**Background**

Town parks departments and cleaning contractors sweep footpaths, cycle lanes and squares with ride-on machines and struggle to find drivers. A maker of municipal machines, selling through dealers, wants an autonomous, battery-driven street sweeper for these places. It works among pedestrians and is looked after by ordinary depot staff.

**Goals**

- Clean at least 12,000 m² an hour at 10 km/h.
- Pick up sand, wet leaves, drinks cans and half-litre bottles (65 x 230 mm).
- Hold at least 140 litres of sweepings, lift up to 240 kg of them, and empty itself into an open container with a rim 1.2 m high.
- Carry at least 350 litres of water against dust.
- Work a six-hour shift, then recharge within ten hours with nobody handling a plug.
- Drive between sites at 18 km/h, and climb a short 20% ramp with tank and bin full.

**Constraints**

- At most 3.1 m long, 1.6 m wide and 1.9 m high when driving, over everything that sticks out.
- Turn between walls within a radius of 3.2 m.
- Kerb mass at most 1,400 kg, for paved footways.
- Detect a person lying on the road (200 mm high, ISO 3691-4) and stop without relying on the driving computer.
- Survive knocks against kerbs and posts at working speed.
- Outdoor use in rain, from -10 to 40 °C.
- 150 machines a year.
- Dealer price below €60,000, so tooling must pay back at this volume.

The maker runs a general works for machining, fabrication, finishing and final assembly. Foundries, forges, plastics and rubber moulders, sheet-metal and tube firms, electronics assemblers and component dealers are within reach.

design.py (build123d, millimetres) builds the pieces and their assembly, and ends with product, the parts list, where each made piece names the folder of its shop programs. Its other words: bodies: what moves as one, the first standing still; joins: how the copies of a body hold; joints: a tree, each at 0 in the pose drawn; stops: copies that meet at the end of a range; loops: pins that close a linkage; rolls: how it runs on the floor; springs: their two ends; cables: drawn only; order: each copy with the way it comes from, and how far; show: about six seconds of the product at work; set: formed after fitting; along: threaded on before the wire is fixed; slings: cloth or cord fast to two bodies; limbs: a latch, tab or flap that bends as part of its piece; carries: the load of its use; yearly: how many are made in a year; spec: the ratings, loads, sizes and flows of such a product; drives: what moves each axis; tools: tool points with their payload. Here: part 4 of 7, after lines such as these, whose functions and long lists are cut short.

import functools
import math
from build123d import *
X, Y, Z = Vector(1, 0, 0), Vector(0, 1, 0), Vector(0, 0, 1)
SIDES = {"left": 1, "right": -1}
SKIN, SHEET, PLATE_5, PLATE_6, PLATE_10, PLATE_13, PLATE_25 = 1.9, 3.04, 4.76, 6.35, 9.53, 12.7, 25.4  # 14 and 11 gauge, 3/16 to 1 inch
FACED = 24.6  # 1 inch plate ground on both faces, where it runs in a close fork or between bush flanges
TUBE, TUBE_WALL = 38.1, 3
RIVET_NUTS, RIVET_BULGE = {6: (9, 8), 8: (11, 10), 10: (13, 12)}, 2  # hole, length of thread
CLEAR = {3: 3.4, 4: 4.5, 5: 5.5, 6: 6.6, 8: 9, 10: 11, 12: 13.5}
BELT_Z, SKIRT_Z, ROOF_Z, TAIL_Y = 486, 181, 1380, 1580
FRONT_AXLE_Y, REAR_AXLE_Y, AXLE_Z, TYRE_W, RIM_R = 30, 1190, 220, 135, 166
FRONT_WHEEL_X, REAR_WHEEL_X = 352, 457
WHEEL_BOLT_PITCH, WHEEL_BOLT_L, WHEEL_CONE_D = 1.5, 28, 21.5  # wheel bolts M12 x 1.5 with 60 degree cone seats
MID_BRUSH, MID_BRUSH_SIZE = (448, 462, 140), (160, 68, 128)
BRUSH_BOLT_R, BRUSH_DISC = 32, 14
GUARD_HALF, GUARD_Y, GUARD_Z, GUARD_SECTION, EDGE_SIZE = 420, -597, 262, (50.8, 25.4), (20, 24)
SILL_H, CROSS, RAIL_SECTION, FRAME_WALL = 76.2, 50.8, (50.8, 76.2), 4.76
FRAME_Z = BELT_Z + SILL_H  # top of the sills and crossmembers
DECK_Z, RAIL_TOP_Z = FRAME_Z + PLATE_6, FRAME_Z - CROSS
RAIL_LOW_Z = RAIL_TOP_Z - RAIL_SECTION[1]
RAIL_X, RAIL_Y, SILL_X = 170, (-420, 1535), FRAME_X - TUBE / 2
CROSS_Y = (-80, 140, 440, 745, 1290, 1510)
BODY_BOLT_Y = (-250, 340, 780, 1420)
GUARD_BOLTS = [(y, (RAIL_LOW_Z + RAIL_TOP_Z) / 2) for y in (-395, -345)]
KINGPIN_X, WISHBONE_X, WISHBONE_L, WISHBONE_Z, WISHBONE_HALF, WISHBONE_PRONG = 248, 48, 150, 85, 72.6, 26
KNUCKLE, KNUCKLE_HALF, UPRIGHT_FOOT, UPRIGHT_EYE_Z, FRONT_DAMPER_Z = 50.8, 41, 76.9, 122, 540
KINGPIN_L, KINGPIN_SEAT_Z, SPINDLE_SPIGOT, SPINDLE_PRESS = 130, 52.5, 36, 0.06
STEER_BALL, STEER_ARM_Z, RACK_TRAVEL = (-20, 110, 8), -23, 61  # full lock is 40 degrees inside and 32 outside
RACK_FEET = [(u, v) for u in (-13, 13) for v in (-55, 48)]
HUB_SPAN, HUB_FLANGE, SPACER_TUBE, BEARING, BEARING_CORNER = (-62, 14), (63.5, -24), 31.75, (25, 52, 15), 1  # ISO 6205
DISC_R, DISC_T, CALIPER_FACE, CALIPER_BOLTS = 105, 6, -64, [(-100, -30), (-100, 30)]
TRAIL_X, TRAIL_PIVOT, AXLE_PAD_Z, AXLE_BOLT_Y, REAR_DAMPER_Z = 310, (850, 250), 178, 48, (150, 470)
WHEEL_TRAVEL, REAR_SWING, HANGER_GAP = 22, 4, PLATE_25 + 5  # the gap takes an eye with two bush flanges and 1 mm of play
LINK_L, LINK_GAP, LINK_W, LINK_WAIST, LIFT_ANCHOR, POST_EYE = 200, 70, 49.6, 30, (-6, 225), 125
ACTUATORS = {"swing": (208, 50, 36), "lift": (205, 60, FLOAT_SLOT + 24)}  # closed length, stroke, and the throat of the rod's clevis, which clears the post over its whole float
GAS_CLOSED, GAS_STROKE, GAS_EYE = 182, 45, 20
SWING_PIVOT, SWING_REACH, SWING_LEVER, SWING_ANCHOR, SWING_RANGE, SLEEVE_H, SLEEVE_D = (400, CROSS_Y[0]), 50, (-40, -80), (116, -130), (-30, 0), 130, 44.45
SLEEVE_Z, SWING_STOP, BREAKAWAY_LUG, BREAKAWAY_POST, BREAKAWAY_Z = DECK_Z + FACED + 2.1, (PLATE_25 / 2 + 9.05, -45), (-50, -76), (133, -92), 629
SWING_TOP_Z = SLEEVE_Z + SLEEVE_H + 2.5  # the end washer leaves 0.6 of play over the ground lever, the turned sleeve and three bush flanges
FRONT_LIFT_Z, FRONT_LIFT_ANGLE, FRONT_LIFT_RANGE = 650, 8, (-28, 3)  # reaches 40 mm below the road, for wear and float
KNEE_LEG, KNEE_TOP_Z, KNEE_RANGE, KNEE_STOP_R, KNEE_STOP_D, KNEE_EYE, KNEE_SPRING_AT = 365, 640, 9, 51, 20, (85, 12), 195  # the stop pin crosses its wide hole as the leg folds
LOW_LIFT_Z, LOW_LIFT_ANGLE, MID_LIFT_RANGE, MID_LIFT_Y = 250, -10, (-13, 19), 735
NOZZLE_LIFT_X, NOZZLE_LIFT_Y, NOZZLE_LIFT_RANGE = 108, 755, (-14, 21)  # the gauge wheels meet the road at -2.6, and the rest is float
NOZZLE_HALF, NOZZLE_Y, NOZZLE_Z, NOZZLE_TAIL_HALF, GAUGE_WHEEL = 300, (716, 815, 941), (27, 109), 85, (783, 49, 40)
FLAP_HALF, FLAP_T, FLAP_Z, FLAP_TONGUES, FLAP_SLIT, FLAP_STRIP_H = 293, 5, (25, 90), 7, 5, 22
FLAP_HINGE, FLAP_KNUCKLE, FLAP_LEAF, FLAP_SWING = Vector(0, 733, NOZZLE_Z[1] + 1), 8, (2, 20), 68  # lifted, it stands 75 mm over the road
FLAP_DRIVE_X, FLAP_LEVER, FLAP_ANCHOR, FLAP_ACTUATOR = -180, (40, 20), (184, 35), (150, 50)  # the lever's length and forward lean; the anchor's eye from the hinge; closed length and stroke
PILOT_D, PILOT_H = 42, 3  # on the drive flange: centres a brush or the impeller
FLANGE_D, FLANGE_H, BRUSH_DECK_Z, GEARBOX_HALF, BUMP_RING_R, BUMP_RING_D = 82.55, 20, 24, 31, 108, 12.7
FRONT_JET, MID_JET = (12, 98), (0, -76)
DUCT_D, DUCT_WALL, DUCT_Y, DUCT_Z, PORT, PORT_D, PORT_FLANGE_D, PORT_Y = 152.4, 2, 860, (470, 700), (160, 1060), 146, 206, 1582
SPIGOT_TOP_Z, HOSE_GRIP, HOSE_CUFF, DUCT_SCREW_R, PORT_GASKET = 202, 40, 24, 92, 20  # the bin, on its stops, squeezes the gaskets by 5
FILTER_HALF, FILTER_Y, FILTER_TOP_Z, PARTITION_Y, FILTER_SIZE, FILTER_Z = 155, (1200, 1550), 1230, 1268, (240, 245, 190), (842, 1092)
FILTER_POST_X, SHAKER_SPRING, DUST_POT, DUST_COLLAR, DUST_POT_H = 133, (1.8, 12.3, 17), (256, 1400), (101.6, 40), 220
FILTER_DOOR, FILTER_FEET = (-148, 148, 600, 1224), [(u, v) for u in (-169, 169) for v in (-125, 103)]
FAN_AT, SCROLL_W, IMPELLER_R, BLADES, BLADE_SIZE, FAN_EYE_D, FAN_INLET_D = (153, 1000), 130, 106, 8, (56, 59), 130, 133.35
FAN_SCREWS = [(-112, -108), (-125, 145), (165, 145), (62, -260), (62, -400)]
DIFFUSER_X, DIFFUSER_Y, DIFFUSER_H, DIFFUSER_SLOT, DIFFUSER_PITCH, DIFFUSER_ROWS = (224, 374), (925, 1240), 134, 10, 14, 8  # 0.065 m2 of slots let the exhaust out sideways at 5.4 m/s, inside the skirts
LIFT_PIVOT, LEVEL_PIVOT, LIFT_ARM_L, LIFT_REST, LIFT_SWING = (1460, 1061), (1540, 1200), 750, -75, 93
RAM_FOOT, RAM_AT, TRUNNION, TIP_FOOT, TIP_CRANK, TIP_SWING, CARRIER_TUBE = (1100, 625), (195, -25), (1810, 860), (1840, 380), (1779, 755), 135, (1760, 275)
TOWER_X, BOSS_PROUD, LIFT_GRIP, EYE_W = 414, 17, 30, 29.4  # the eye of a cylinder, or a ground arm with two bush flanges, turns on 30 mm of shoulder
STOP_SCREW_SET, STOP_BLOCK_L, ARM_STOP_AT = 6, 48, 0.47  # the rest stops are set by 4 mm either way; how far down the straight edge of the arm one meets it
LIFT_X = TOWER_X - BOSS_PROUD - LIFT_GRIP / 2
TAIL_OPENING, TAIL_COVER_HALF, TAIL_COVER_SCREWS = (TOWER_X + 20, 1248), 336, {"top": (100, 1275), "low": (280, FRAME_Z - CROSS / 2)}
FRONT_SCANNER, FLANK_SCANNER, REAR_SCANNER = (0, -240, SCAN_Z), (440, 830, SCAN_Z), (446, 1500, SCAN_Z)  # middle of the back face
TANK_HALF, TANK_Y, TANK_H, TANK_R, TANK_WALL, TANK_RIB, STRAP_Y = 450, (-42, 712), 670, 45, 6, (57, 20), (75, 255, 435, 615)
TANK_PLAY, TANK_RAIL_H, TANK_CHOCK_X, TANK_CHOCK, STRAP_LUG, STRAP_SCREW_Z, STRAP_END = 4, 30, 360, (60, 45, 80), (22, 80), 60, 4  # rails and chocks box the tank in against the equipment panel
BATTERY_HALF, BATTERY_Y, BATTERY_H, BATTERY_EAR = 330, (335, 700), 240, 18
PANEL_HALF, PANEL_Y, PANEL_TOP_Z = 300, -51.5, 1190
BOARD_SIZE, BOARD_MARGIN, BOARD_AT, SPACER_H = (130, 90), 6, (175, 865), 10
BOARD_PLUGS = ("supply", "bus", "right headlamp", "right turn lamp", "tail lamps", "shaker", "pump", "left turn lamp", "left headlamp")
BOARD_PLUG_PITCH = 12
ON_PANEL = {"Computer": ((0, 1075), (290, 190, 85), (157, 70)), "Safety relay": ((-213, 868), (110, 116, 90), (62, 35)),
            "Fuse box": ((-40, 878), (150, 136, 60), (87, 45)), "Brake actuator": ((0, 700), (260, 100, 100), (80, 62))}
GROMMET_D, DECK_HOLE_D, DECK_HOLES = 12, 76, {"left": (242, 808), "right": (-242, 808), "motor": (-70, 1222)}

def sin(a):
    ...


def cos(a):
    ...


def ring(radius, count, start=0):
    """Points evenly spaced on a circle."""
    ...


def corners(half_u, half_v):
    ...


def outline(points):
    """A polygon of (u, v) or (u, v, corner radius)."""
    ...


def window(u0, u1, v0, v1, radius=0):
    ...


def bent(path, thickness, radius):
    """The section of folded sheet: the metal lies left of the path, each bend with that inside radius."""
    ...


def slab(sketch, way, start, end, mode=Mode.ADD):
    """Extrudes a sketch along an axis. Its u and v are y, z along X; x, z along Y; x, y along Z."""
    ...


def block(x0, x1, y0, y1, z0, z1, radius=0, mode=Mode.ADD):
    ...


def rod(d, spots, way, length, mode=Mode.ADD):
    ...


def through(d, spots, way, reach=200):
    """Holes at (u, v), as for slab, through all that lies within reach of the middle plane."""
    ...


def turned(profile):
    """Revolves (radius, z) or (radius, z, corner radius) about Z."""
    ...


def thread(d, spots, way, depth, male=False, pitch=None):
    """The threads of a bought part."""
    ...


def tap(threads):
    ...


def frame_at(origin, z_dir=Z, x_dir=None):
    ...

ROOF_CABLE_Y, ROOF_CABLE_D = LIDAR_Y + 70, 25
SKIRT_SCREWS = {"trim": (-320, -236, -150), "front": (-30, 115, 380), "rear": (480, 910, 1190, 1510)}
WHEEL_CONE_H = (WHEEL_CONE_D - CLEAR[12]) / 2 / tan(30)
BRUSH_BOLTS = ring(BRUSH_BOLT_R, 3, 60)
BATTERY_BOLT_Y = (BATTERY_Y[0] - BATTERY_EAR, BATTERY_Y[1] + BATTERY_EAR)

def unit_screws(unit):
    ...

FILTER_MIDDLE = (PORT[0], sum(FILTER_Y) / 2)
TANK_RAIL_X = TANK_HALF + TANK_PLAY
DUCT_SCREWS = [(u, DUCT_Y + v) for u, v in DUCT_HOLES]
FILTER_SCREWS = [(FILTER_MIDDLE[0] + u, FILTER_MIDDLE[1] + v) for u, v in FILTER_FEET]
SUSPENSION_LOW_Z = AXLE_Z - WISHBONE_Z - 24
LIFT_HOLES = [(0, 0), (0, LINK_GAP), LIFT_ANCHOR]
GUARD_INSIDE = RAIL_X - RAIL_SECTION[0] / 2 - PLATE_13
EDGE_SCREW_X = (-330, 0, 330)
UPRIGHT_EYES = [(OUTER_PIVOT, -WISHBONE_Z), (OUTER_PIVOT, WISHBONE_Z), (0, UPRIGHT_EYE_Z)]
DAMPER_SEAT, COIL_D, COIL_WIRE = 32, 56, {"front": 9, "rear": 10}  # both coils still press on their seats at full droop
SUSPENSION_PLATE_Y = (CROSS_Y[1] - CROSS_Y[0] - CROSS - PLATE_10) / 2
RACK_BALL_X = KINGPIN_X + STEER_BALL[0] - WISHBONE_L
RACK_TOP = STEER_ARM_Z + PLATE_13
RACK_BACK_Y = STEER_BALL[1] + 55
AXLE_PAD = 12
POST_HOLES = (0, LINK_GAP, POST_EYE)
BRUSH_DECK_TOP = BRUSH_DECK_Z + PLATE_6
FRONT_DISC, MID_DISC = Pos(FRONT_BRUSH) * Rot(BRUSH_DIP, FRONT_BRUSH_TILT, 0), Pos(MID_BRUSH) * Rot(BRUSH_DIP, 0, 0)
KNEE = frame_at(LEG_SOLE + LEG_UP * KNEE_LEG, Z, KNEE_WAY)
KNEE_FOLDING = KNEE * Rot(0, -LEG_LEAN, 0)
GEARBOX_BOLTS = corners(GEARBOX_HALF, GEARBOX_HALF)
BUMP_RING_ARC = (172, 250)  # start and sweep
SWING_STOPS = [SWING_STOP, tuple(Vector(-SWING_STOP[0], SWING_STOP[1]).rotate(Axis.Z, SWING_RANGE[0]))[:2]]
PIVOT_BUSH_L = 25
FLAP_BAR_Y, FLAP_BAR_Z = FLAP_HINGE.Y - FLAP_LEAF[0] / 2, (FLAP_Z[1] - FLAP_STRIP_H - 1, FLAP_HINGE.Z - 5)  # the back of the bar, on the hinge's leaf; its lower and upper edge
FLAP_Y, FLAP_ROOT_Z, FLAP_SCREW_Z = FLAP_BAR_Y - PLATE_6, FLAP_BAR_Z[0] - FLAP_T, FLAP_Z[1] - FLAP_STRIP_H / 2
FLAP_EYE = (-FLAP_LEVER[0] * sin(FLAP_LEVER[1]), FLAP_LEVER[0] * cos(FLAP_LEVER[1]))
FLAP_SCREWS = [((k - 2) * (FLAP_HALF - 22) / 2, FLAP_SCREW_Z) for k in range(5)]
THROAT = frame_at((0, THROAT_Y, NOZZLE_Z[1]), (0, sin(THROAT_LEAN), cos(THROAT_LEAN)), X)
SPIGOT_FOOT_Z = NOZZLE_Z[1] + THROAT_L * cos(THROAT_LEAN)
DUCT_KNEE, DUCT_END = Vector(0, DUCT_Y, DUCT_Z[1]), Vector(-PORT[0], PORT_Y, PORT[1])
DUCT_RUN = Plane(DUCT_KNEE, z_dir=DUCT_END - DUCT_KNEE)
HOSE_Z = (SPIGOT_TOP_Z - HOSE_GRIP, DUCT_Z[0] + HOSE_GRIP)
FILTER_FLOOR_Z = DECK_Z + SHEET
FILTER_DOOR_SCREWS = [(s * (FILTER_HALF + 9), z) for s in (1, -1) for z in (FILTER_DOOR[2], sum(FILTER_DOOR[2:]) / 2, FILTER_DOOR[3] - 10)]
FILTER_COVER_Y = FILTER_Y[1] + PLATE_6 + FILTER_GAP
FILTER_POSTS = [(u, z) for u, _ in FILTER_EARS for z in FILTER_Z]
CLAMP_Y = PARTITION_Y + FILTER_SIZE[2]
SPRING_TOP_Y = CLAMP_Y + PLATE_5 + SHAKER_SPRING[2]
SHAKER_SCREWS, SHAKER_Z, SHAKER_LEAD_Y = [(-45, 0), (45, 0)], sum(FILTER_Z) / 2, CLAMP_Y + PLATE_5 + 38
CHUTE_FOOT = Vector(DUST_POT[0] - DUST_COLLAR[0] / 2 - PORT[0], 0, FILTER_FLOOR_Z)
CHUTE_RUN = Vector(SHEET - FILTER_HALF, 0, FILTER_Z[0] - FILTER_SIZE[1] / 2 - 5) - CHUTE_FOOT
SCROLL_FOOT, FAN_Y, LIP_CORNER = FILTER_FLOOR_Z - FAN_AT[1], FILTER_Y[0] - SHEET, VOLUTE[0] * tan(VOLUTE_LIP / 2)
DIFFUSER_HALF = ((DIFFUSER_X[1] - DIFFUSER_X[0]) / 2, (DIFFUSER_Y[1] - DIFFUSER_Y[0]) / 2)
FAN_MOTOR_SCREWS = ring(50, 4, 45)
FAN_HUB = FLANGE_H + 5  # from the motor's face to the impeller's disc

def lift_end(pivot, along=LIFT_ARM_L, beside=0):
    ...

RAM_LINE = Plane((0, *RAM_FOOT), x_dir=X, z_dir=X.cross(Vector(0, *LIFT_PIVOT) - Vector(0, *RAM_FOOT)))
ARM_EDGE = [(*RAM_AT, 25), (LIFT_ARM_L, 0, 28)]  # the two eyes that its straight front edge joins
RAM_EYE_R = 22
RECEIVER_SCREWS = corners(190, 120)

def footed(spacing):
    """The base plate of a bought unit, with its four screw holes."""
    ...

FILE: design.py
def make_brake_actuator():
    _, (length, width, height), spacing = ON_PANEL["Brake actuator"]
    with BuildPart() as piece:
        footed(spacing)
        block(-45, 45, -width / 2, width / 2, 0, height, 10)
        rod(76, [(-45, 0, 55)], -X, length / 2 - 45)
        rod(38, [(45, -10, 55)], X, length / 2 - 45)
        block(60, 115, 0, 45, 35, 75, 6)
    return piece.part


def snap_bush(hole_d, wall, length, collar=2):
    with BuildPart() as piece:
        turned([(hole_d / 2 - wall, collar), (hole_d / 2 - wall, -length), (hole_d / 2 - 0.5, -length), (hole_d / 2 + 0.02, 1 - length), (hole_d / 2 + 0.02, 0), (hole_d / 2 + 2, 0), (hole_d / 2 + 2, collar, 1)])
    return piece.part


def make_grommet():
    return snap_bush(GROMMET_D, 1.5, 6)


def make_sealing_grommet():
    return snap_bush(GROMMET_D, 3.5, 6)


def make_roof_gland():
    return snap_bush(ROOF_CABLE_D, 2, 6, 20)


def make_deck_grommet():
    return snap_bush(DECK_HOLE_D, 2.5, 9)


BOARD_HOLES = corners(BOARD_SIZE[0] / 2 - BOARD_MARGIN, BOARD_SIZE[1] / 2 - BOARD_MARGIN)
COVER_SCREWS = [(-BOARD_SIZE[0] / 2 - 18, 0), (BOARD_SIZE[0] / 2 + 18, 0)]


def make_equipment_panel():
    with BuildPart() as piece:
        slab(bent([(PANEL_HALF, -42), (PANEL_HALF, PLATE_6), (-PANEL_HALF, PLATE_6), (-PANEL_HALF, -42)], PLATE_6, 9), Z, DECK_Z, PANEL_TOP_Z)
        through(6, [p for unit in ON_PANEL.values() for p in unit_screws(unit)] + [(BOARD_AT[0] + u, BOARD_AT[1] + v) for u, v in COVER_SCREWS], Y)
        through(3, [(BOARD_AT[0] + u, BOARD_AT[1] + v) for u, v in BOARD_HOLES], Y)
    return piece.part


def make_controller_board():
    with BuildPart() as piece:
        block(-BOARD_SIZE[0] / 2, BOARD_SIZE[0] / 2, -BOARD_SIZE[1] / 2, BOARD_SIZE[1] / 2, 0, 1.6)
        through(3.2, BOARD_HOLES, Z)
    return piece.part


SPACER_THREADS = thread(3, [(0, 0, 0)], -Z, 6, male=True) + thread(3, [(0, 0, SPACER_H)], -Z, 7)


def make_board_spacer():
    with BuildPart() as piece:
        slab(outline(ring(3.17, 6)), Z, 0, SPACER_H)
        rod(3, [(0, 0, 0)], -Z, 6)
        tap(SPACER_THREADS[1:])
    return piece.part


COVER_HALF, COVER_RIM, COVER_GAP, ENTRY_HALF, ENTRY_TOP = (BOARD_SIZE[0] / 2 + 7, BOARD_SIZE[1] / 2 + 16), 3, 2, 58, 26  # its feet leave the rim 2 mm off the panel, on 3 mm of foam
COVER_WASHER = (6.4, 18, 1.6)  # ISO 7093, which spreads each screw's load on the plastic foot


def make_cover_washer():
    hole, outside, thickness = COVER_WASHER
    with BuildPart() as piece:
        rod(outside, [(0, 0, 0)], Z, thickness)
        through(hole, [(0, 0)], Z)
    return piece.part


def make_board_cover():
    (half_u, half_v), height = COVER_HALF, 42
    with BuildPart() as piece:
        block(-half_u, half_u, -half_v, half_v, COVER_GAP, height, 6)
        block(-half_u - COVER_RIM, half_u + COVER_RIM, -half_v - COVER_RIM, half_v + COVER_RIM, COVER_GAP, COVER_GAP + 3, 9)
        block(-half_u - 21, half_u + 21, -12, 12, 0, COVER_GAP + 3, 5)
        block(-half_u - COVER_RIM - 1, half_u + COVER_RIM + 1, -half_v, half_v, 0, COVER_GAP, mode=Mode.SUBTRACT)
        block(2.5 - half_u, half_u - 2.5, 2.5 - half_v, half_v - 2.5, 0, height - 2.5, 3.5, Mode.SUBTRACT)
        slab(window(-ENTRY_HALF, ENTRY_HALF, -5, ENTRY_TOP, 4), Y, -half_v - COVER_RIM, -half_v + 4, Mode.SUBTRACT)  # cable way
        through(CLEAR[6], COVER_SCREWS, Z)
    return piece.part


def make_cover_gasket():
    half_u, half_v = COVER_HALF
    with BuildPart() as piece:
        block(-half_u - COVER_RIM, half_u + COVER_RIM, -half_v - COVER_RIM, half_v + COVER_RIM, 0, 3, 9)
        block(4 - half_u, half_u - 4, 4 - half_v, half_v - 4, 0, 3, 3, Mode.SUBTRACT)
    return piece.part


def make_cable_entry():
    with BuildPart() as piece:
        slab(outline([(-ENTRY_HALF, COVER_GAP), (ENTRY_HALF, COVER_GAP), (ENTRY_HALF, ENTRY_TOP, 4), (-ENTRY_HALF, ENTRY_TOP, 4)]), Y, -COVER_RIM, 2.5)
        through(6, [((k - 4) * BOARD_PLUG_PITCH, SPACER_H + 5) for k in range(len(BOARD_PLUGS))], Y)
    return piece.part


# ======== Standard parts
HEADS = {"cap": {3: (5.5, 3), 5: (8.5, 5), 6: (10, 6), 8: (13, 8), 10: (16, 10), 12: (18, 12)}, "button": {3: (5.7, 1.65), 4: (7.6, 2.2), 5: (9.5, 2.75), 6: (10.5, 3.3), 8: (14, 4.4)}}
KEY_SIZE = {"cap": {3: 2.5, 5: 4, 6: 5, 8: 6, 10: 8, 12: 10}, "button": {3: 2, 4: 2.5, 5: 3, 6: 4, 8: 5}}
SHOULDERS = {8: (6, 11, 13, 5.5), 12: (10, 16, 18, 9), 16: (12, 18, 24, 11), 25: (20, 27, 36, 16)}  # ISO 7379: thread, its length, head and its height
NUTS = {"lock": {6: (10, 7), 10: (16, 11.4), 12: (18, 14.4), 20: (30, 24)}, "thin": {12: (18, 6)}}


def hexagon(flats):
    return outline(ring(flats / 2 / cos(30), 6))


def make_screw(head, d, length):
    across, height = HEADS[head][d]
    with BuildPart() as piece:
        turned([(0, -length), (d / 2, -length), (d / 2, 0), (across / 2, 0), (across / 2, height, 0.8 * height if head == "button" else 0.3), (0, height)])
        slab(hexagon(KEY_SIZE[head][d]), Z, 0.4 * height, height, Mode.SUBTRACT)
    return piece.part


WHEEL_BOLT_THREAD = thread(12, [(0, 0, -WHEEL_CONE_H)], -Z, WHEEL_BOLT_L, male=True, pitch=WHEEL_BOLT_PITCH)


def make_wheel_bolt():
    seat, tip = WHEEL_CONE_D / 2, -WHEEL_CONE_H - WHEEL_BOLT_L
    with BuildPart() as piece:
        turned([(0, tip), (6, tip), (6, -WHEEL_CONE_H), (CLEAR[12] / 2, -WHEEL_CONE_H), (seat, 0), (seat, 2), (0, 2)])
        slab(hexagon(17), Z, 2, 14)
    return piece.part


def make_pin(d, grip):
    size, length, across, height = SHOULDERS[d]
    with BuildPart() as piece:
        turned([(0, -grip - length), (size / 2, -grip - length), (size / 2, -grip), (d / 2 - 0.4, -grip), (d / 2 - 0.025, 0.6 - grip), (d / 2 - 0.025, 0), (across / 2, 0), (across / 2, height, 0.5), (0, height)])
        slab(hexagon(d / 2), Z, 0.4 * height, height, Mode.SUBTRACT)
    return piece.part


def pin_thread(d, grip):
    return thread(SHOULDERS[d][0], [(0, 0, -grip)], -Z, SHOULDERS[d][1], male=True)


def make_nut(kind, d):
    flats, height = NUTS[kind][d]
    with BuildPart() as piece:
        slab(hexagon(flats), Z, 0, height)
        through(d, [(0, 0)], Z)
    return piece.part


def rivet_nut_thread(d, wall):
    return thread(d, [(0, 0, wall + RIVET_BULGE)], Z, RIVET_NUTS[d][1])


def make_rivet_nut(d, wall):
    """As set, with its bulge behind the wall."""
    hole, depth = RIVET_NUTS[d]
    outer, neck = hole / 2, wall + RIVET_BULGE
    with BuildPart() as piece:  # the small flush head is left off
        turned([(d / 2 + 0.3, 0), (outer, 0), (outer, wall), (outer + 1.5, wall), (outer + 1.5, neck), (outer, neck), (outer, neck + depth), (d / 2, neck + depth), (d / 2, neck), (d / 2 + 0.3, neck)])
    return piece.part


def bearing_ring(inner, outer, inner_corner=0, outer_corner=0):
    with BuildPart() as piece:
        turned([(inner / 2, 0, inner_corner), (outer / 2, 0, outer_corner), (outer / 2, BEARING[2], outer_corner), (inner / 2, BEARING[2], inner_corner)])
    return piece.part


def make_bearing_inner_ring():
    return bearing_ring(BEARING[0], 33.6, inner_corner=BEARING_CORNER + 0.1)


def make_bearing_outer_ring():
    return bearing_ring(33.7, BEARING[1], outer_corner=BEARING_CORNER + 0.1)


# ======== Where each copy goes, on which body, and in what order
PLACES, BODIES, JOINS, JOINTS, LOOPS, STOPS, DRIVES, SPRINGS, WHEELS = {}, {"frame": []}, [], [], [], [], [], [], []
EYES = {}  # the chassis plates that take bushes
STRUTS = {}  # where each damper, actuator and cylinder lies
STEPS = [[]]  # the main order, and above it the groups being built aside


def copy(name, place, body="frame"):
    PLACES.setdefault(name, []).append(place)
    label = f"{name}-{len(PLACES[name])}"
    BODIES.setdefault(body, []).append(label)
    return label


def put(labels, come=Z, travel=900, then=()):
    """come is the way that it comes from, or its moves from its place outward; then are further moves."""
    step = {"put": labels}
    if then:
        come = [come * travel, *then]
    if isinstance(come, list):
        step["path"] = [list(move) for move in come]
    elif STEPS[-1]:
        step.update({"from": list(come), "travel": travel})
    STEPS[-1].append(step)


def fit(name, place, come=Z, body="frame", travel=900, then=(), **joins):
    """One copy in one step; joins are given as weld=[copies], press=[copies] and so on."""
    label = copy(name, place, body)
    put([label], come, travel, then)
    JOINS.extend([label, other, kind] for kind, others in joins.items() for other in others)
    return label


def fasten(name, spots, way, body="frame", travel=None, then=()):
    """Screws that are driven along way, with thread locker."""
    labels = [copy(name, frame_at(spot, -way), body) for spot in spots]
    put(labels, -way, travel or float(name.rpartition("x")[2]) + 4, then)
    return labels


def rivet_nuts(d, wall, spots, way, holder, then=()):
    labels = [copy(f"Rivet nut M{d}x{round(wall)}", frame_at(spot, way)) for spot in spots]
    put(labels, -way, RIVET_NUTS[d][1] + 12, then)
    JOINS.extend([label, holder, "crimp"] for label in labels)


def aside():
    STEPS.append([])


def bring(group, come=Z, travel=900):
    steps = STEPS.pop()
    STEPS[-1].append({"group": group, "steps": steps})
    put(["@" + group], come, travel)


def pin(d, grip, middle, come, body, nut=True, then=()):
    """A greased shoulder screw centred on middle, put in from come, with its lock nut or else thread locker."""
    middle = Vector(middle)
    label = fit(f"Pin {d}x{grip}", frame_at(middle + come * grip / 2, come), come, body, grip + SHOULDERS[d][1] + 2, then)
    if nut:
        fit(f"Lock nut M{SHOULDERS[d][0]}", frame_at(middle - come * grip / 2, -come), -come, body, SHOULDERS[d][1] + 2, then)
    return label


def bushed(eye, middles, come, body="frame", then=()):
    """Presses a bush into each pivot hole of a plate."""
    labels = [copy("Pivot bush", frame_at(Vector(middle) + come * PIVOT_BUSH_L / 2, come), body) for middle in middles]
    put(labels, come, PIVOT_BUSH_L + 3, then)
    JOINS.extend([label, eye, "press"] for label in labels)


def flanged(name, eye, middle, axis, body, half=PLATE_25 / 2):
    """Presses a flanged bush into an eye from each side."""
    for way in (axis, -axis):
        fit(name, frame_at(Vector(middle) + way * half, way), way, body, 40, press=[eye])


def joint(name, on, moves, at, axis, span=None, kind="hinge", **more):
    JOINTS.append({"name": name, "type": kind, "on": on, "moves": moves, "at": list(Vector(at)), "axis": list(axis), **({"range": list(span)} if span else {}), **more})


def loop(first, second, at, axis, **more):
    LOOPS.append({"between": [first, second], "at": list(Vector(at)), "axis": list(axis), **more})


def drive(name, by, rated, peak, speed, brake=False, shared=None):
    DRIVES.append({"joint": name, "by": by, "rated": rated, "peak": peak, "speed": speed, "brake": brake, **({"with": shared} if shared else {})})


def sided(s, place, flat="x"):
    """A left-hand place, or its mirror image for a piece that is symmetric across its own x, y or z."""
    if s > 0:
        return place
    plane = Plane(place)
    origin, x_dir, z_dir = (Vector(-v.X, v.Y, v.Z) for v in (plane.origin, plane.x_dir, plane.z_dir))
    return frame_at(origin, -z_dir if flat == "z" else z_dir, -x_dir if flat == "x" else x_dir)


def handed(name, s):
    return name if s > 0 else name + " right"


def spots(place, points, z=0):
    return [(place * Pos(u, v, z)).position for u, v in points]


def strut(name, case, stem, base, foot, carried, head, axis, span, come, flip=False, spring=None):
    """A damper, actuator or cylinder between a pin on base and a pin on carried."""
    foot, head = Vector(foot), Vector(head)
    along = (head - foot).normalized()
    up = along.cross(axis)
    unit = [copy(case, frame_at(foot, up, along), name + " case"), copy(stem, frame_at(head, -up if flip else up, along), name + " rod")]
    if spring:
        low, high = foot + along * DAMPER_SEAT, head - along * DAMPER_SEAT
        unit.append(copy(spring, frame_at(low, along), name + " case"))
        SPRINGS.append({"copy": unit[2], "from": [name + " case", list(low)], "to": [name + " rod", list(high)]})
    put(unit, along if come is None else come, 200)
    STRUTS[name] = Plane(foot, x_dir=along, z_dir=up)
    joint(name + " foot", base, name + " case", foot, axis)
    joint(name + " stroke", name + " case", name + " rod", foot, along, span, "slide")
    loop(name + " rod", carried, head, axis)
    return unit[:2]


def stroke(foot, head, closed, travel):
    """The range of a strut, from its length as drawn."""
    low = round(closed - (Vector(head) - Vector(foot)).length, 1)
    return low, low + travel


def arm_rest(s):
    """Where a lowered lift arm meets its stop screw; z points into the arm."""
    (u0, v0, r0), (u1, v1, r1) = ARM_EDGE
    heading = math.degrees(math.atan2(v1 - v0, u1 - u0) - math.asin((r1 - r0) / math.hypot(u1 - u0, v1 - v0)))
    out = Vector(sin(heading), -cos(heading))
    spot = (Vector(u0, v0) + out * r0) * (1 - ARM_STOP_AT) + (Vector(u1, v1) + out * r1) * ARM_STOP_AT
    return Plane((s * LIFT_X, *lift_end(LIFT_PIVOT, spot.X, spot.Y)), x_dir=X * -s, z_dir=(0, -sin(heading + LIFT_REST), cos(heading + LIFT_REST)))


def tip_rest():
    """Where the eye on the bin's crank meets its stop screw; z points into the eye."""
    forward = X.cross(Vector(0, *TIP_CRANK) - Vector(0, *TIP_FOOT)).normalized()
    return Plane(Vector(LIFT_X, *TIP_CRANK) - forward * RAM_EYE_R, x_dir=-X, z_dir=forward)


STOP_BLOCK_AT = -HEADS["cap"][12][1] - STOP_SCREW_SET - PLATE_25 / 2


def weld_stop_block(rest, holder, body="frame"):
    fit("Stop block", rest.location * Pos(LIFT_X + STOP_BLOCK_L / 2 - TOWER_X, 0, STOP_BLOCK_AT), rest.x_dir, body, 60, weld=[holder])


def set_stop_screw(rest, body="frame", nut_way=()):
    """Its head is the stop: it is set so that the bin squeezes both port gaskets alike, and locked."""
    screw, = fasten("Cap screw M12x45", [rest.from_local_coords((0, 0, -HEADS["cap"][12][1]))], -rest.z_dir, body)
    fit("Thin nut M12", frame_at(rest.from_local_coords((0, 0, STOP_BLOCK_AT - PLATE_25 / 2)), -rest.z_dir), -rest.z_dir, body, 14, nut_way)
    return screw


def lay_chassis():
    """MIG-welded in a jig and coated; then the rivet nuts are set."""
    rails = [fit("Rail", sided(s, Pos(RAIL_X, 0, (RAIL_LOW_Z + RAIL_TOP_Z) / 2), "z")) for s in (1, -1)]
    cross = [fit("Crossmember" if k else "Front crossmember", Pos(0, y, FRAME_Z - CROSS / 2), weld=rails) for k, y in enumerate(CROSS_Y)]
    sills = [fit("Sill", Pos(s * SILL_X, 0, BELT_Z + SILL_H / 2), X * s, weld=cross) for s in (1, -1)]
    cheeks = [fit("Suspension plate", Pos(0, FRONT_AXLE_Y - s * SUSPENSION_PLATE_Y, AXLE_Z), -Z, weld=[cross[s < 0], *rails]) for s in (1, -1)]
    under_deck = [fit("Suspension web", Pos(0, FRONT_AXLE_Y, 0), -Z, weld=cheeks)]
    fit("Skid plate", Pos(0, FRONT_AXLE_Y, SUSPENSION_LOW_Z), -Z, weld=cheeks + under_deck)
    for s, rail in zip((1, -1), rails):
        EYES["front damper", s] = fit("Front damper lug", sided(s, Pos(KINGPIN_X, FRONT_AXLE_Y, FRONT_DAMPER_Z), "y"), weld=[rail])
        EYES["rear damper", s] = fit("Rear damper lug", Pos(s * TRAIL_X, CROSS_Y[4], REAR_DAMPER_Z[1]), -Z, weld=[cross[4]])
        hangers = [fit("Axle hanger", Pos(s * TRAIL_X + k * (HANGER_GAP + PLATE_10) / 2, *TRAIL_PIVOT), -Z, weld=[cross[3]]) for k in (-1, 1)]
        under_deck += [EYES["front damper", s], *hangers, fit("Hanger web", Pos(s * TRAIL_X, *TRAIL_PIVOT), -Z, weld=hangers)]
        under_deck.append(fit("Flank bracket", Pos(s * FLANK_SCANNER[0] + PLATE_10 * (s < 0), *FLANK_SCANNER[1:]), -Z, weld=[cross[3]]))
        EYES["mid brush", s] = fit("Lift hanger", frame_at((s * MID_BRUSH[0], MID_LIFT_Y, LOW_LIFT_Z), Z, -Y), -Z, weld=[cross[3]])
        EYES["nozzle", s] = fit("Lift hanger", frame_at((s * NOZZLE_LIFT_X, NOZZLE_LIFT_Y, LOW_LIFT_Z), Z, Y), -Z, weld=[cross[3]])
        fit("Swing pin", Pos(s * SWING_PIVOT[0], SWING_PIVOT[1], FRAME_Z), weld=[cross[0]])
        fit("Scanner bracket", Pos(s * REAR_SCANNER[0], *REAR_SCANNER[1:]), -Z, weld=[cross[-1]])
    EYES["leg"] = fit("Leg hanger", Pos(), -Y, travel=60, then=[-Z * 600], weld=[cross[-1]])
    deck = fit("Deck", Pos(0, 0, DECK_Z), weld=[*cross, *under_deck, EYES["leg"]])
    fit("Dust collar", Pos(*DUST_POT, FRAME_Z - DUST_COLLAR[1]), -Z, weld=[deck])
    under_fan = Pos(sum(DIFFUSER_X) / 2, sum(DIFFUSER_Y) / 2, FRAME_Z)
    pan = fit("Diffuser pan", under_fan, -Z, weld=[deck])
    for s in (1, -1):
        fit("Diffuser end", under_fan * Pos(0, s * (DIFFUSER_HALF[1] + SKIN / 2), 0), -Z, weld=[deck, pan])
        fit("Tank rail", Pos(s * (TANK_RAIL_X + PLATE_10 / 2), 0, DECK_Z), weld=[deck])
        fit("Tank chock", Pos(s * TANK_CHOCK_X, TANK_Y[1] + TANK_PLAY, DECK_Z), weld=[deck])
    EYES["swing"] = fit("Swing anchor", Pos(0, 0, DECK_Z + PLATE_25 / 2), weld=[deck])
    fit("Equipment panel", Pos(0, PANEL_Y, 0), weld=[deck])
    for s in (1, -1):
        fit("Breakaway post", Pos(s * BREAKAWAY_POST[0], BREAKAWAY_POST[1], DECK_Z), weld=[deck])
        tower = fit("Tower", Pos(s * (TOWER_X + PLATE_13 / 2), 0, 0), weld=[deck])
        fit("Tower gusset", sided(s, Pos(TOWER_X + PLATE_13, 1440, DECK_Z), "y"), weld=[deck, tower])
        fit("Tower rib", sided(s, RAM_LINE.location * Pos(TOWER_X + PLATE_13, 0, 30), "z"), X * s, weld=[tower])
        for spot in (LIFT_PIVOT, LEVEL_PIVOT, RAM_FOOT):
            fit("Pivot boss", frame_at((s * (TOWER_X - BOSS_PROUD), *spot), X * -s), X * -s, travel=60, weld=[tower])
        weld_stop_block(arm_rest(s), tower)
        fit("Tail standoff", frame_at((s * TAIL_COVER_SCREWS["low"][0], CROSS_Y[-1] + CROSS / 2, TAIL_COVER_SCREWS["low"][1]), Y), Y, weld=[cross[-1]])
    for s, rail, sill in zip((1, -1), rails, sills):
        rivet_nuts(10, FRAME_WALL, [(s * RAIL_X, y, RAIL_LOW_Z) for y in BATTERY_BOLT_Y], Z, rail)
        rivet_nuts(8, FRAME_WALL, [(s * SILL_X, y, FRAME_Z) for y in BODY_BOLT_Y], -Z, sill)
        rivet_nuts(6, FRAME_WALL, [(s * SILL_X, y, BELT_Z) for row in SKIRT_SCREWS.values() for y in row], Z, sill)


def wheel_frame(s, x, y):
    return frame_at((s * x, y, AXLE_Z), X * s, Y)


def lay_brake(s, wheel, carrier, spinning, ear=PLATE_10):
    fit("Brake disc", wheel, X * s, spinning, 60)
    fit("Caliper", wheel, -Y, carrier, 60)
    fasten("Cap screw M10x25", spots(wheel, CALIPER_BOLTS, CALIPER_FACE - ear), X * s, carrier)


def lay_front_corner(hand, s):
    lower, upper, upright, knuckle, spinning = (f"{hand} {part}" for part in ("lower wishbone", "upper wishbone", "upright", "knuckle", "front wheel"))
    kingpin = Vector(s * KINGPIN_X, FRONT_AXLE_Y, AXLE_Z)
    corner, wheel, out = sided(s, Pos(KINGPIN_X, FRONT_AXLE_Y, AXLE_Z), "y"), wheel_frame(s, FRONT_WHEEL_X, FRONT_AXLE_Y), X * s
    inner = {body: Vector(s * WISHBONE_X, FRONT_AXLE_Y, AXLE_Z + k * WISHBONE_Z) for body, k in ((lower, -1), (upper, 1))}
    for body, pivot in inner.items():
        aside()
        flanged("Wishbone bush", fit("Wishbone", frame_at(pivot, Z, out), body=body), pivot, Y, body, WISHBONE_HALF)
        bring(body, out)
        pin(16, 170, pivot, -Y, "frame")
    aside()
    block_ = fit("Knuckle", corner, body=knuckle)
    fit("Steering arm", sided(s, Pos(KINGPIN_X, FRONT_AXLE_Y, AXLE_Z + STEER_ARM_Z + PLATE_13 / 2), "z"), Y, knuckle, weld=[block_])
    fit("Caliper bracket", wheel, out, knuckle, weld=[block_])
    fit("Spindle", wheel, out, knuckle, 80, press=[block_])
    for k in (1, -1):
        fit("Kingpin bush", frame_at(kingpin + Z * k * KNUCKLE_HALF, Z * k), Z * k, knuckle, press=[block_])
    bushed(fit("Upright", corner, -out, upright), [kingpin + out * u + Z * v for u, v in UPRIGHT_EYES], -Y, upright)
    pin(16, KINGPIN_L, kingpin + Z * (KINGPIN_SEAT_Z - KINGPIN_L / 2), -Z, upright, nut=False)
    bring(upright, out)
    for body, pivot in inner.items():
        pin(12, 55, pivot + out * WISHBONE_L, -Y, body)
    swing = round(math.degrees(math.asin(WHEEL_TRAVEL / WISHBONE_L)))
    joint(f"{hand} front suspension", "frame", lower, inner[lower], Y * -s, (-swing, swing))
    joint(f"{hand} lower trunnion", lower, upright, inner[lower] + out * WISHBONE_L, Y)
    joint(f"{hand} upper wishbone", "frame", upper, inner[upper], Y)
    loop(upper, upright, inner[upper] + out * WISHBONE_L, Y)
    joint(f"{hand} kingpin", upright, knuckle, kingpin, Z)
    foot, head = kingpin + Z * UPRIGHT_EYE_Z, Vector(s * KINGPIN_X, FRONT_AXLE_Y, FRONT_DAMPER_Z)
    bushed(EYES["front damper", s], [head], -Y, then=[out * 150, -Z * 600])
    strut(f"{hand} front damper", "Front damper", "Front damper rod", upright, foot, "frame", head, Y, (-25, 25), out, spring="Front spring")
    pin(12, 35, foot, -Y, f"{hand} front damper case")
    pin(12, 35, head, -Y, f"{hand} front damper rod", then=[out * 150, -Z * 600])
    aside()
    hub = fit("Front hub", wheel, body=spinning)
    for at, come in ((HUB_SPAN[0], -out), (HUB_SPAN[1] - BEARING[2], out)):
        rings = [copy("Bearing inner ring", wheel * Pos(0, 0, at), knuckle), copy("Bearing outer ring", wheel * Pos(0, 0, at), spinning)]
        put(rings, come, 60)
        JOINS.append([rings[1], hub, "press"])
        if come == -out:
            fit("Bearing spacer", wheel * Pos(0, 0, at + BEARING[2]), out, knuckle, 100)
    bring(f"{hand} hub", out)
    fit("Spindle washer", wheel * Pos(0, 0, HUB_SPAN[1]), out, knuckle, 40)
    fit("Lock nut M20", wheel * Pos(0, 0, HUB_SPAN[1] + PLATE_5), out, knuckle, 40)
    lay_brake(s, wheel, knuckle, spinning, PLATE_13)
    joint(spinning, knuckle, spinning, wheel.position, X)


def lay_steering():
    axle = Pos(0, FRONT_AXLE_Y, AXLE_Z)
    unit = [copy("Steering gear", axle), copy("Steering rack", axle, "rack")]
    put(unit, Y, 150)
    for s in (1, -1):  # the driver reaches them through the front plate's holes
        fasten("Cap screw M8x25", [axle.position + Vector(u, SUSPENSION_PLATE_Y - PLATE_10 / 2, v) for u, v in RACK_FEET if u * s > 0], Y, then=[X * s * 110, -Y * 900])
    joint("steering", "frame", "rack", axle.position + Vector(0, RACK_BACK_Y, RACK_TOP - 8), X, (-RACK_TRAVEL, RACK_TRAVEL), "slide")
    drive("steering", unit, 4000, 6000, 35, True)
    for hand, s in SIDES.items():
        inner = axle.position + Vector(s * RACK_BALL_X, *STEER_BALL[1:])
        outer, body = inner + X * s * WISHBONE_L, f"{hand} tie rod"
        put([copy("Tie rod", frame_at(inner, Z, X * s), body), copy("Ball stud", Pos(inner), "rack"), copy("Ball stud", Pos(outer), f"{hand} knuckle")], Z, 36, [Y * 160, -Z * 400])
        joint(body, "rack", body, inner, Z, kind="ball")
        loop(body, f"{hand} knuckle", outer, Z, type="ball")


def lay_rear_axle():
    body = "rear axle"
    aside()
    housing = copy("Transaxle", Pos(0, REAR_AXLE_Y, AXLE_Z), body)
    shafts = {hand: copy("Half shaft", wheel_frame(s, REAR_WHEEL_X, REAR_AXLE_Y), f"{hand} rear wheel") for hand, s in SIDES.items()}
    put([housing, *shafts.values()])
    for hand, s in SIDES.items():
        wheel, spinning = wheel_frame(s, REAR_WHEEL_X, REAR_AXLE_Y), f"{hand} rear wheel"
        arm = fit("Trailing arm", Pos(s * TRAIL_X, *TRAIL_PIVOT), -Z, body)
        flanged("Arm bush", arm, (s * TRAIL_X, *TRAIL_PIVOT), X, body)
        bushed(arm, [(s * TRAIL_X, CROSS_Y[4], REAR_DAMPER_Z[0])], X * s, body)
        fasten("Cap screw M12x30", [(s * TRAIL_X, REAR_AXLE_Y + k * AXLE_BOLT_Y, AXLE_PAD_Z + AXLE_PAD) for k in (1, -1)], -Z, body)
        lay_brake(s, wheel, body, spinning)
        joint(spinning, body, spinning, wheel.position, X)
        drive(spinning, [housing, shafts[hand]], 190, 480, 1450, True, "left rear wheel" if s < 0 else None)  # 25 and 60 N m at the motor, 16:1, shared by two wheels
    bring(body, -Z)
    joint("rear suspension", "frame", body, (0, *TRAIL_PIVOT), X, (-REAR_SWING, REAR_SWING))  # a full bin and a full tank take half the bump travel
    for hand, s in SIDES.items():
        pin(16, 50, (s * TRAIL_X, *TRAIL_PIVOT), X * -s, "frame")
        foot, head = (Vector(s * TRAIL_X, CROSS_Y[4], z) for z in REAR_DAMPER_Z)
        bushed(EYES["rear damper", s], [head], X * s)
        strut(f"{hand} rear damper", "Rear damper", "Rear damper rod", body, foot, "frame", head, X, (-31, 31), Y, spring="Rear spring")
        pin(12, 35, foot, X * s, f"{hand} rear damper case")
        pin(12, 35, head, X * s, f"{hand} rear damper rod")


def lay_links(name, base, hanger, origin, way, angle, side, carried, span=None, relief=None):
    """Two parallel links on a base plate, with their actuator if they have a range. Returns the pins that the post then takes.
    relief: the gas spring that lies beside the links, from the lower pin of the base to the upper pin of the post."""
    across, reach = Z.cross(way), way * LINK_L * cos(angle) + Z * LINK_L * sin(angle)
    pivots = [Vector(origin) + way * u + Z * v for u, v in LIFT_HOLES]
    way_in = [-Y * 60, -Z * 600] if carried == "nozzle" else ()
    bushed(hanger, pivots[:3 if span else 2], side, base, way_in)
    eyes = []
    for level, pivot in zip(("lower", "upper"), pivots):
        body = f"{name} {level} link"
        fit("Lift link", frame_at(pivot, Z, way) * Rot(0, -angle, 0), way, body, 60)
        if not (relief and level == "lower"):
            pin(12, 50, pivot, side, body, then=way_in)
        eyes.append((pivot + reach, body, 50))
        if level == "lower" and span:
            joint(f"{name} lift", base, body, pivot, -across, span)
            joint(f"{name} level", body, carried, pivot + reach, across)
        else:
            joint(body, base, body, pivot, across)
            loop(body, carried, pivot + reach, across)
    if relief:  # across the diagonal it lifts the head with 0.35 of its force
        foot, head = (spot + side * (LINK_W + GAS_EYE) / 2 for spot in (pivots[0], eyes[1][0]))
        strut(f"{name} relief", relief, relief + " rod", base, foot, eyes[1][1], head, across, stroke(foot, head, GAS_CLOSED, GAS_STROKE), side)
        pin(12, 70, pivots[0] + side * GAS_EYE / 2, side, eyes[0][1])
        eyes[1] = (eyes[1][0] + side * GAS_EYE / 2, eyes[1][1], 70)
    if span:
        foot, head = pivots[2], eyes[0][0] + Z * POST_EYE
        unit = strut(f"{name} actuator", "Lift actuator", "Lift actuator rod", base, foot, carried, head, across, stroke(foot, head, *ACTUATORS["lift"][:2]), None)
        if name == "nozzle":  # beside the rail the nut goes in first
            fit("Lock nut M10", frame_at(foot - side * 17.5, -side), -Y, f"{name} actuator case", 80)
            pin(12, 35, foot, side, f"{name} actuator case", False, way_in)
        else:
            pin(12, 35, foot, side, f"{name} actuator case")
        drive(f"{name} lift", unit, 100, 135, 6, True)  # 1500 N and 10 mm/s on a lever of 68 to 95
        eyes.append((head, f"{name} actuator rod", 35))
    return eyes


def lay_post(name, lower_pin, way, stands_on, body):
    post = fit(name, frame_at(lower_pin, Z, way), Z, body, weld=[stands_on])
    bushed(post, [lower_pin + Z * z for z in POST_HOLES], X, body)


def lay_brush(name, brush, disc, jet):
    """Motor, flange and brush on a deck; disc lies on top of the brush."""
    deck, up = f"{name} deck", Plane(disc).z_dir
    unit = [copy("Brush motor", disc * Pos(0, 0, BRUSH_DECK_TOP), deck), copy("Brush shaft", disc * Pos(0, 0, 0.5), name)]
    put(unit, up, 60)
    fasten("Cap screw M6x16", spots(disc, GEARBOX_BOLTS, BRUSH_DECK_Z), up, deck)
    fit("Spray jet", disc * Pos(*jet, BRUSH_DECK_TOP), up, deck, 60)
    lay_flange(disc, name)
    fit(brush, disc, -up, name)
    fasten("Cap screw M8x25", spots(disc, BRUSH_BOLTS, -BRUSH_DISC), up, name)
    joint(name, deck, name, disc.position, up)
    drive(name, unit, 7, 14, 720)


def lay_flange(place, body):
    up = Plane(place).z_dir
    fit("Drive flange", place, -up, body, 40)
    fit("End washer", place * Pos(0, 0, -PILOT_H - PLATE_5), -up, body, 40)
    fasten("Cap screw M8x25", spots(place, [(0, 0)], -PILOT_H - PLATE_5), up, body)

def lay_front_swing(name, s, origin):
    """A gas spring holds the bracket out against the stop of the lever, which the actuator sets."""
    arm, swing, pivot = f"{name} lever", f"{name} bracket", Vector(s * SWING_PIVOT[0], SWING_PIVOT[1], 0)

    def spot(local, z):
        return pivot + Vector(s * local[0], local[1], z)

    foot, head = Vector(s * SWING_ANCHOR[0], SWING_ANCHOR[1], DECK_Z + FACED / 2), spot(SWING_LEVER, DECK_Z + FACED / 2)
    aside()
    lever = fit("Swing lever", sided(s, Pos(*SWING_PIVOT, foot.Z), "z"), body=arm)
    fit("Swing bush", frame_at(pivot + Z * DECK_Z, -Z), -Z, arm, press=[lever])
    bushed(lever, [head], Z, arm)
    stops = [pin(12, 10, spot(stop, DECK_Z + FACED + 5), Z, arm, nut=False) for stop in SWING_STOPS]
    bring(arm)
    bushed(EYES["swing"], [foot + Z * (PLATE_25 - FACED) / 2], Z)
    unit = strut(f"{name} swing actuator", "Actuator", "Actuator rod", "frame", foot, arm, head, Z * s, stroke(foot, head, *ACTUATORS["swing"][:2]), -Y)
    pin(12, 35, foot, Z, f"{name} swing actuator case")
    pin(12, 35, head, Z, f"{name} swing actuator rod")
    joint(f"{name} swing", "frame", arm, pivot + Z * DECK_Z, Z * s, SWING_RANGE)
    drive(f"{name} swing", unit, 75, 100, 7, True)  # 1500 N and 10 mm/s on a lever of 50 to 85
    aside()
    sleeve = fit("Swing sleeve", Pos(pivot + Z * SLEEVE_Z), body=swing)
    hanger = fit("Swing plate", frame_at(origin, Z, -Y), -Y, swing, weld=[sleeve])
    fit("Breakaway lug", sided(s, Pos(*SWING_PIVOT, BREAKAWAY_Z - PLATE_10 / 2), "z"), X * -s, swing, weld=[hanger])
    flanged("Swing bush", sleeve, pivot + Z * (SLEEVE_Z + SLEEVE_H / 2), Z, swing, SLEEVE_H / 2)
    bring(swing)
    fit("End washer", Pos(pivot + Z * SWING_TOP_Z))
    fasten("Cap screw M8x20", [pivot + Z * (SWING_TOP_Z + PLATE_5)], -Z)
    foot, head = Vector(s * BREAKAWAY_POST[0], BREAKAWAY_POST[1], BREAKAWAY_Z + GAS_EYE / 2), spot(BREAKAWAY_LUG, BREAKAWAY_Z + GAS_EYE / 2)
    unit = strut(f"{name} breakaway spring", "Breakaway spring", "Breakaway spring rod", "frame", foot, swing, head, Z * s, stroke(foot, head, GAS_CLOSED, GAS_STROKE), Z)
    pin(12, GAS_EYE, foot, Z, "frame", nut=False)
    pin(12, GAS_EYE, head, Z, swing, nut=False)
    joint(f"{name} breakaway", arm, swing, pivot + Z * SLEEVE_Z, Z * s, SWING_RANGE)  # 400 N on a lever of 53 to 87: it yields to about 100 N at the bump ring
    STOPS.extend({"joint": f"{name} breakaway", "at": angle, "between": [hanger, stop]} for angle, stop in zip(SWING_RANGE[::-1], stops))
    return swing, hanger


def lay_knee(name, s, lower_pin):
    """The swing gives way to a knock from the side, the knee to one from ahead: the leg folds rearward and inward, and a gas spring sets it back on its stop."""
    deck, post = f"{name} deck", f"{name} post"
    knee, folding = (Plane(sided(s, place, "y")) for place in (KNEE, KNEE_FOLDING))
    inward = knee.y_dir * s
    aside()
    cheek = fit("Knee plate", knee.location, body=post)
    lay_post("Front brush post", lower_pin, -Y, cheek, post)
    bushed(cheek, [knee.origin], inward, post)
    bring(post, Z, 200)
    pin(12, 50, knee.origin, inward, deck)
    stop = pin(12, 50, folding.from_local_coords((0, 0, -KNEE_STOP_R)), inward, deck)
    beside = inward * (PLATE_25 + GAS_EYE) / 2
    foot, head = knee.from_local_coords((KNEE_EYE[0], 0, KNEE_EYE[1])) + beside, folding.from_local_coords((0, 0, -KNEE_SPRING_AT)) + beside
    strut(f"{name} knee spring", "Knee spring", "Knee spring rod", post, foot, deck, head, inward, stroke(foot, head, GAS_CLOSED, GAS_STROKE), inward)
    pin(12, GAS_EYE, foot, inward, post, nut=False)
    pin(12, GAS_EYE, head, inward, deck, nut=False)
    joint(f"{name} knee", post, deck, knee.origin, -knee.y_dir, (0, KNEE_RANGE))  # 600 N on a lever of 78: it yields to about 200 N from ahead at the bump ring
    STOPS.extend({"joint": f"{name} knee", "at": angle, "between": [cheek, stop]} for angle in (0, KNEE_RANGE))


def lay_front_brush(hand, s):
    name = f"{hand} front brush"
    deck, origin = f"{name} deck", Vector(s * SWING_PIVOT[0], SWING_PIVOT[1] - SWING_REACH, FRONT_LIFT_Z)
    # The 280 N spring carries 97 N of the head's 137: 40 N rest on the road, and take 5.5 N m at a friction of 0.7
    eyes = lay_links(name, *lay_front_swing(name, s, origin), origin, -Y, FRONT_LIFT_ANGLE, X * s, f"{name} post", FRONT_LIFT_RANGE, "Relief spring")
    aside()
    plate_ = fit("Front brush deck", sided(s, FRONT_DISC * Pos(0, 0, BRUSH_DECK_Z + PLATE_6 / 2), "z"), body=deck)
    fit("Bump ring", sided(s, FRONT_DISC * Pos(0, 0, BRUSH_DECK_TOP + BUMP_RING_D / 2) * Rot(0, 0, BUMP_RING_ARC[0]), "z"), Z, deck, weld=[plate_])
    fit("Brush leg", sided(s, KNEE_FOLDING, "y"), Z, deck, weld=[plate_])
    lay_brush(name, "Front brush", sided(s, FRONT_DISC), (s * FRONT_JET[0], FRONT_JET[1]))
    lay_knee(name, s, eyes[0][0])
    bring(deck, -Z)
    for eye, body, grip in eyes:
        pin(12, grip, eye, X * s, body)


def lay_mid_brush(hand, s):
    name = f"{hand} mid brush"
    deck, disc = f"{name} deck", sided(s, MID_DISC)
    # The 120 N spring carries 42 N of the head's 83: 41 N rest on the road, and take 4.5 N m at a friction of 0.7
    eyes = lay_links(name, "frame", EYES["mid brush", s], (s * MID_BRUSH[0], MID_LIFT_Y, LOW_LIFT_Z), -Y, LOW_LIFT_ANGLE, X * s, deck, MID_LIFT_RANGE, "Mid relief spring")
    aside()
    plate_ = fit("Mid brush deck", disc * Pos(0, 0, BRUSH_DECK_Z + PLATE_6 / 2), body=deck)
    lay_post("Mid brush post", eyes[0][0], -Y, plate_, deck)
    lay_brush(name, "Mid brush", disc, MID_JET)
    bring(deck, -Z)
    for eye, body, grip in eyes:
        pin(12, grip, eye, X * s, body)


def lay_nozzle_lift():
    return {s: lay_links("nozzle" if s > 0 else "nozzle right", "frame", EYES["nozzle", s], (s * NOZZLE_LIFT_X, NOZZLE_LIFT_Y, LOW_LIFT_Z), Y, LOW_LIFT_ANGLE, X * -s, "nozzle", NOZZLE_LIFT_RANGE if s > 0 else None) for s in (1, -1)}


def lay_flap(top, nozzle):
    """The computer lifts it when the cameras see a can or bottle ahead, and lifts flap and nozzle to let a blockage fall when the fan's power drops."""
    body, beside = "flap", Pos(FLAP_HINGE + X * FLAP_DRIVE_X)
    hinge = [copy("Flap hinge", Pos(FLAP_HINGE), nozzle), copy("Flap hinge leaf", Pos(FLAP_HINGE), body)]
    put(hinge)
    JOINS.append([hinge[0], top, "weld"])
    bar = fit("Flap bar", Pos(0, FLAP_BAR_Y, 0), -Y, body, weld=[hinge[1]])
    fit("Flap lever", beside, -Y, body, weld=[bar])
    fit("Flap anchor", beside, Z, nozzle, weld=[top])
    fit("Litter flap", Pos(0, FLAP_Y, 0), -Y, body)
    fit("Flap strip", Pos(0, FLAP_Y - FLAP_T, 0), -Y, body)
    fasten("Button screw M6x16", [(x, FLAP_Y - FLAP_T - SHEET, z) for x, z in FLAP_SCREWS], Y, body)
    foot, head = (beside.position + Vector(0, *eye) for eye in (FLAP_ANCHOR, FLAP_EYE))
    unit = strut("flap actuator", "Flap actuator", "Flap actuator rod", nozzle, foot, body, head, X, stroke(foot, head, *FLAP_ACTUATOR), Z)
    pin(8, 25, foot, -X, "flap actuator case")
    pin(8, 25, head, -X, "flap actuator rod")
    joint("flap lift", nozzle, body, FLAP_HINGE, -X, (0, FLAP_SWING))
    drive("flap lift", unit, 4.8, 6.4, 70, True)  # 200 N and 50 mm/s on a lever of 24 to 40


def lay_nozzle(eyes):
    aside()
    riser = fit("Duct riser", Pos(0, DUCT_Y, DUCT_Z[0]))
    fit("Deck flange", Pos(0, DUCT_Y, DECK_Z), -Z, weld=[riser])
    run = fit("Duct run", DUCT_RUN.location * Pos(0, 0, -100), DUCT_RUN.z_dir, weld=[riser])
    flange = fit("Port flange", frame_at(DUCT_END, Y), Y, weld=[run])
    fit("Port gasket", frame_at(DUCT_END + Y * SHEET, Y), Y, glue=[flange])
    bring("duct")
    fasten("Cap screw M6x16", [(u, v, DECK_Z + PLATE_6) for u, v in DUCT_SCREWS], -Z)
    body = "nozzle"
    aside()
    top = fit("Nozzle top", Pos(), body=body)
    wall = fit("Nozzle wall", Pos(), -Z, body, weld=[top])
    throat = fit("Nozzle throat", THROAT, Z, body, weld=[top])
    spigot = fit("Nozzle spigot", Pos(0, DUCT_Y, SPIGOT_FOOT_Z), Z, body, weld=[throat])
    for s in (1, -1):
        lay_post("Nozzle post", eyes[s][0][0], Y, top, body)
    lay_flap(top, body)
    fit("Nozzle skirt", Pos(), -Z, body, clamp=[wall])
    for hand, s in SIDES.items():
        hub = Vector(s * NOZZLE_HALF, *GAUGE_WHEEL[:2])
        fit("Gauge wheel", frame_at(hub + X * s * 0.5, X * s), X * s, f"{hand} gauge wheel")
        pin(12, 30, hub + X * s * 15, X * s, body, nut=False)
        fit("Lock nut M10", frame_at(hub - X * s * SHEET, X * -s), X * -s, body, 18)
        joint(f"{hand} gauge wheel", body, f"{hand} gauge wheel", hub, X)
    aside()
    ends = [(Pos(0, DUCT_Y, HOSE_Z[0]), body, -Z, spigot), (Pos(0, DUCT_Y, HOSE_Z[1] - HOSE_CUFF), "frame", Z, riser)]
    cuffs = [copy("Hose cuff", place, carrier) for place, carrier, _, _ in ends]
    put([copy("Suction hose", Pos(0, DUCT_Y, HOSE_Z[0] + HOSE_CUFF)), *cuffs])
    for cuff, (place, carrier, come, pipe_) in zip(cuffs, ends):
        fit("Hose clamp", place * Pos(0, 0, HOSE_CUFF / 2 - 6) * Pos(come * -HOSE_CUFF / 2), come, carrier, clamp=[cuff, "Suction hose-1"])
        JOINS.extend([[cuff, pipe_, "press"], [cuff, "Suction hose-1", "glue"]])  # the cuff comes bonded to the hose; it slips on, and the clamp presses it
    bring("hose")
    bring(body, -Z)
    for s in (1, -1):
        for eye, link, grip in eyes[s]:
            pin(12, grip, eye, X * -s, link, then=[Y * 70, -Z * 400])


def lay_underbody():
    middle = Pos(0, sum(BATTERY_Y) / 2, RAIL_LOW_Z)
    fit("Battery", middle, -Z)
    fasten("Cap screw M10x25", [(s * RAIL_X, y, RAIL_LOW_Z - 8) for s in (1, -1) for y in BATTERY_BOLT_Y], Z)
    fit("Charge receiver", middle * Pos(0, 0, -BATTERY_H) * Rot(180, 0, 0), -Z)
    fasten("Cap screw M6x12", spots(middle, RECEIVER_SCREWS, -BATTERY_H - 3), Z)
    aside()
    guard = Pos(0, GUARD_Y, GUARD_Z)
    bar = fit("Guard bar", guard)
    hangers = [fit("Guard hanger", Pos(s * (GUARD_INSIDE + PLATE_13 / 2), 0, 0), Y, weld=[bar]) for s in (1, -1)]
    fit("Scanner bridge", Pos(FRONT_SCANNER), Z, weld=hangers)
    lay_scanner(FRONT_SCANNER, -Y, -Z)
    fit("Front contact edge", guard * Pos(0, -GUARD_SECTION[0] / 2, 0), -Y)
    fasten("Cap screw M6x12", [(x, GUARD_Y - GUARD_SECTION[0] / 2 + TUBE_WALL, GUARD_Z) for x in EDGE_SCREW_X], -Y, travel=70)
    for s in (1, -1):
        fit("Guard plug", frame_at((s * GUARD_HALF, GUARD_Y, GUARD_Z), X * s, Y), X * s, travel=30, press=[bar])
    bring("guard", -Y)
    for s in (1, -1):
        fasten("Cap screw M10x16", [(s * (RAIL_X - RAIL_SECTION[0] / 2 + FRAME_WALL), y, z) for y, z in GUARD_BOLTS], X * -s, travel=70)
        lay_scanner((s * REAR_SCANNER[0], *REAR_SCANNER[1:]), Y, Y)


def lay_filter_and_fan():
    middle, front = Pos(PORT[0], 0, 0), Vector(FAN_AT[0], FAN_Y, FAN_AT[1])
    aside()
    box = fit("Filter box", middle)
    frame = fit("Filter frame", middle * Pos(0, PARTITION_Y, 0), Y, weld=[box])
    wall = fit("Filter box side", middle, X, weld=[box, frame])
    for u, z in FILTER_POSTS:
        fit("Filter post", frame_at((PORT[0] + u, PARTITION_Y, z), Y), Y, weld=[frame])
    floor = fit("Filter box floor", Pos(*FILTER_MIDDLE, DECK_Z), -Z, weld=[box, wall, frame])
    fit("Dust chute", middle * frame_at(CHUTE_FOOT, Y.cross(CHUTE_RUN), -CHUTE_RUN), Y, weld=[frame])
    side = fit("Filter box back", middle * Pos(0, FILTER_Y[1], 0), Y, weld=[box, wall, floor])
    top = fit("Filter box top", Pos(*FILTER_MIDDLE, FILTER_TOP_Z), Z, weld=[box, wall, side, frame])
    back = fit("Fan back", Pos(front), -Y, weld=[box])
    fit("Fan inlet", frame_at(front + Y * SHEET, -Y), -Y, weld=[box, back])
    scroll = fit("Fan scroll", Pos(front), -Y, weld=[back])
    fit("Fan tongue", Pos(front), -Y, weld=[back, scroll])
    for u, v in FAN_SCREWS:
        fit("Fan standoff", frame_at(front + Vector(u, 0, v), -Y), -Y, weld=[back])
    fit("Sealing grommet", Pos(PORT[0], SHAKER_LEAD_Y, FILTER_TOP_Z + SHEET), press=[top])
    for z in FILTER_Z:
        fit("Filter", frame_at((PORT[0], PARTITION_Y, z), Y, X), Y)
    fit("Shaker frame", middle * Pos(0, CLAMP_Y, 0), Y)
    put([copy("Shaker spring", frame_at((PORT[0] + u, CLAMP_Y + PLATE_5, z), Y)) for u, z in FILTER_POSTS], Y)
    fasten("Pin 8x25", [(PORT[0] + u, SPRING_TOP_Y, z) for u, z in FILTER_POSTS], -Y, travel=40)
    shaker = frame_at((PORT[0], CLAMP_Y + PLATE_5, SHAKER_Z), Y, X)
    fit("Shaker", shaker, Y)
    fasten("Cap screw M6x8", spots(shaker, SHAKER_SCREWS, 3.5), -Y)
    aside()
    door = fit("Filter cover", middle * Pos(0, FILTER_COVER_Y, 0))
    spigot = fit("Filter spigot", frame_at((PORT[0], FILTER_COVER_Y + SHEET, PORT[1]), Y), Y, weld=[door])
    flange = fit("Port flange", frame_at((PORT[0], PORT_Y, PORT[1]), Y), Y, weld=[spigot])
    fit("Port gasket", frame_at((PORT[0], PORT_Y + SHEET, PORT[1]), Y), Y, glue=[flange])
    fit("Filter gasket", frame_at((PORT[0], FILTER_COVER_Y, sum(FILTER_DOOR[2:]) / 2), -Y, X), -Y, glue=[door])
    bring("filter cover", Y)
    fasten("Pin 8x10", [(PORT[0] + u, FILTER_COVER_Y + SHEET, z) for u, z in FILTER_DOOR_SCREWS], -Y, travel=25)
    aside()
    cover = front - Y * SCROLL_W
    motor = frame_at(cover - Y * SHEET, -Y, X)
    hub = motor * Pos(0, 0, -FAN_HUB)
    fit("Fan plate", Pos(cover))
    unit = [copy("Fan motor", motor), copy("Fan shaft", hub * Pos(0, 0, 0.5), "fan")]
    put(unit, -Y)
    fasten("Cap screw M6x12", spots(motor, FAN_MOTOR_SCREWS, -SHEET), -Y)
    lay_flange(hub, "fan")
    aside()
    disc = fit("Impeller disc", hub, body="fan")
    blades = [fit("Impeller blade", hub * Rot(0, 0, 360 * k / BLADES) * Pos(IMPELLER_R - 1, 0, -SHEET) * Rot(0, 0, 30), Y, "fan", weld=[disc]) for k in range(BLADES)]
    fit("Impeller shroud", hub * Pos(0, 0, -SHEET - BLADE_SIZE[1]), Y, "fan", weld=blades)
    bring("impeller", Y)
    fasten("Cap screw M8x12", spots(hub, BRUSH_BOLTS, -SHEET), -Y, "fan")
    bring("fan", -Y)
    fasten("Cap screw M6x12", [cover + Vector(u, -SHEET, v) for u, v in FAN_SCREWS], Y)
    bring("filter box", [Z * 2, Y * 900])
    fasten("Cap screw M6x10", [(u, v, FILTER_FLOOR_Z) for u, v in FILTER_SCREWS[:2]], -Z, then=[Z * 190, -X * 320, Z * 900])
    fasten("Cap screw M6x10", [(u, v, FILTER_FLOOR_Z) for u, v in FILTER_SCREWS[2:]], -Z)
    joint("fan", "frame", "fan", hub.position, Y)
    drive("fan", unit, 2.9, 5.8, 39000)  # 72 m/s at the blade tips: about 3 kPa and 0.35 m3/s; 30 m/s under the flap, 20 in the duct, 3 m/min through the filters
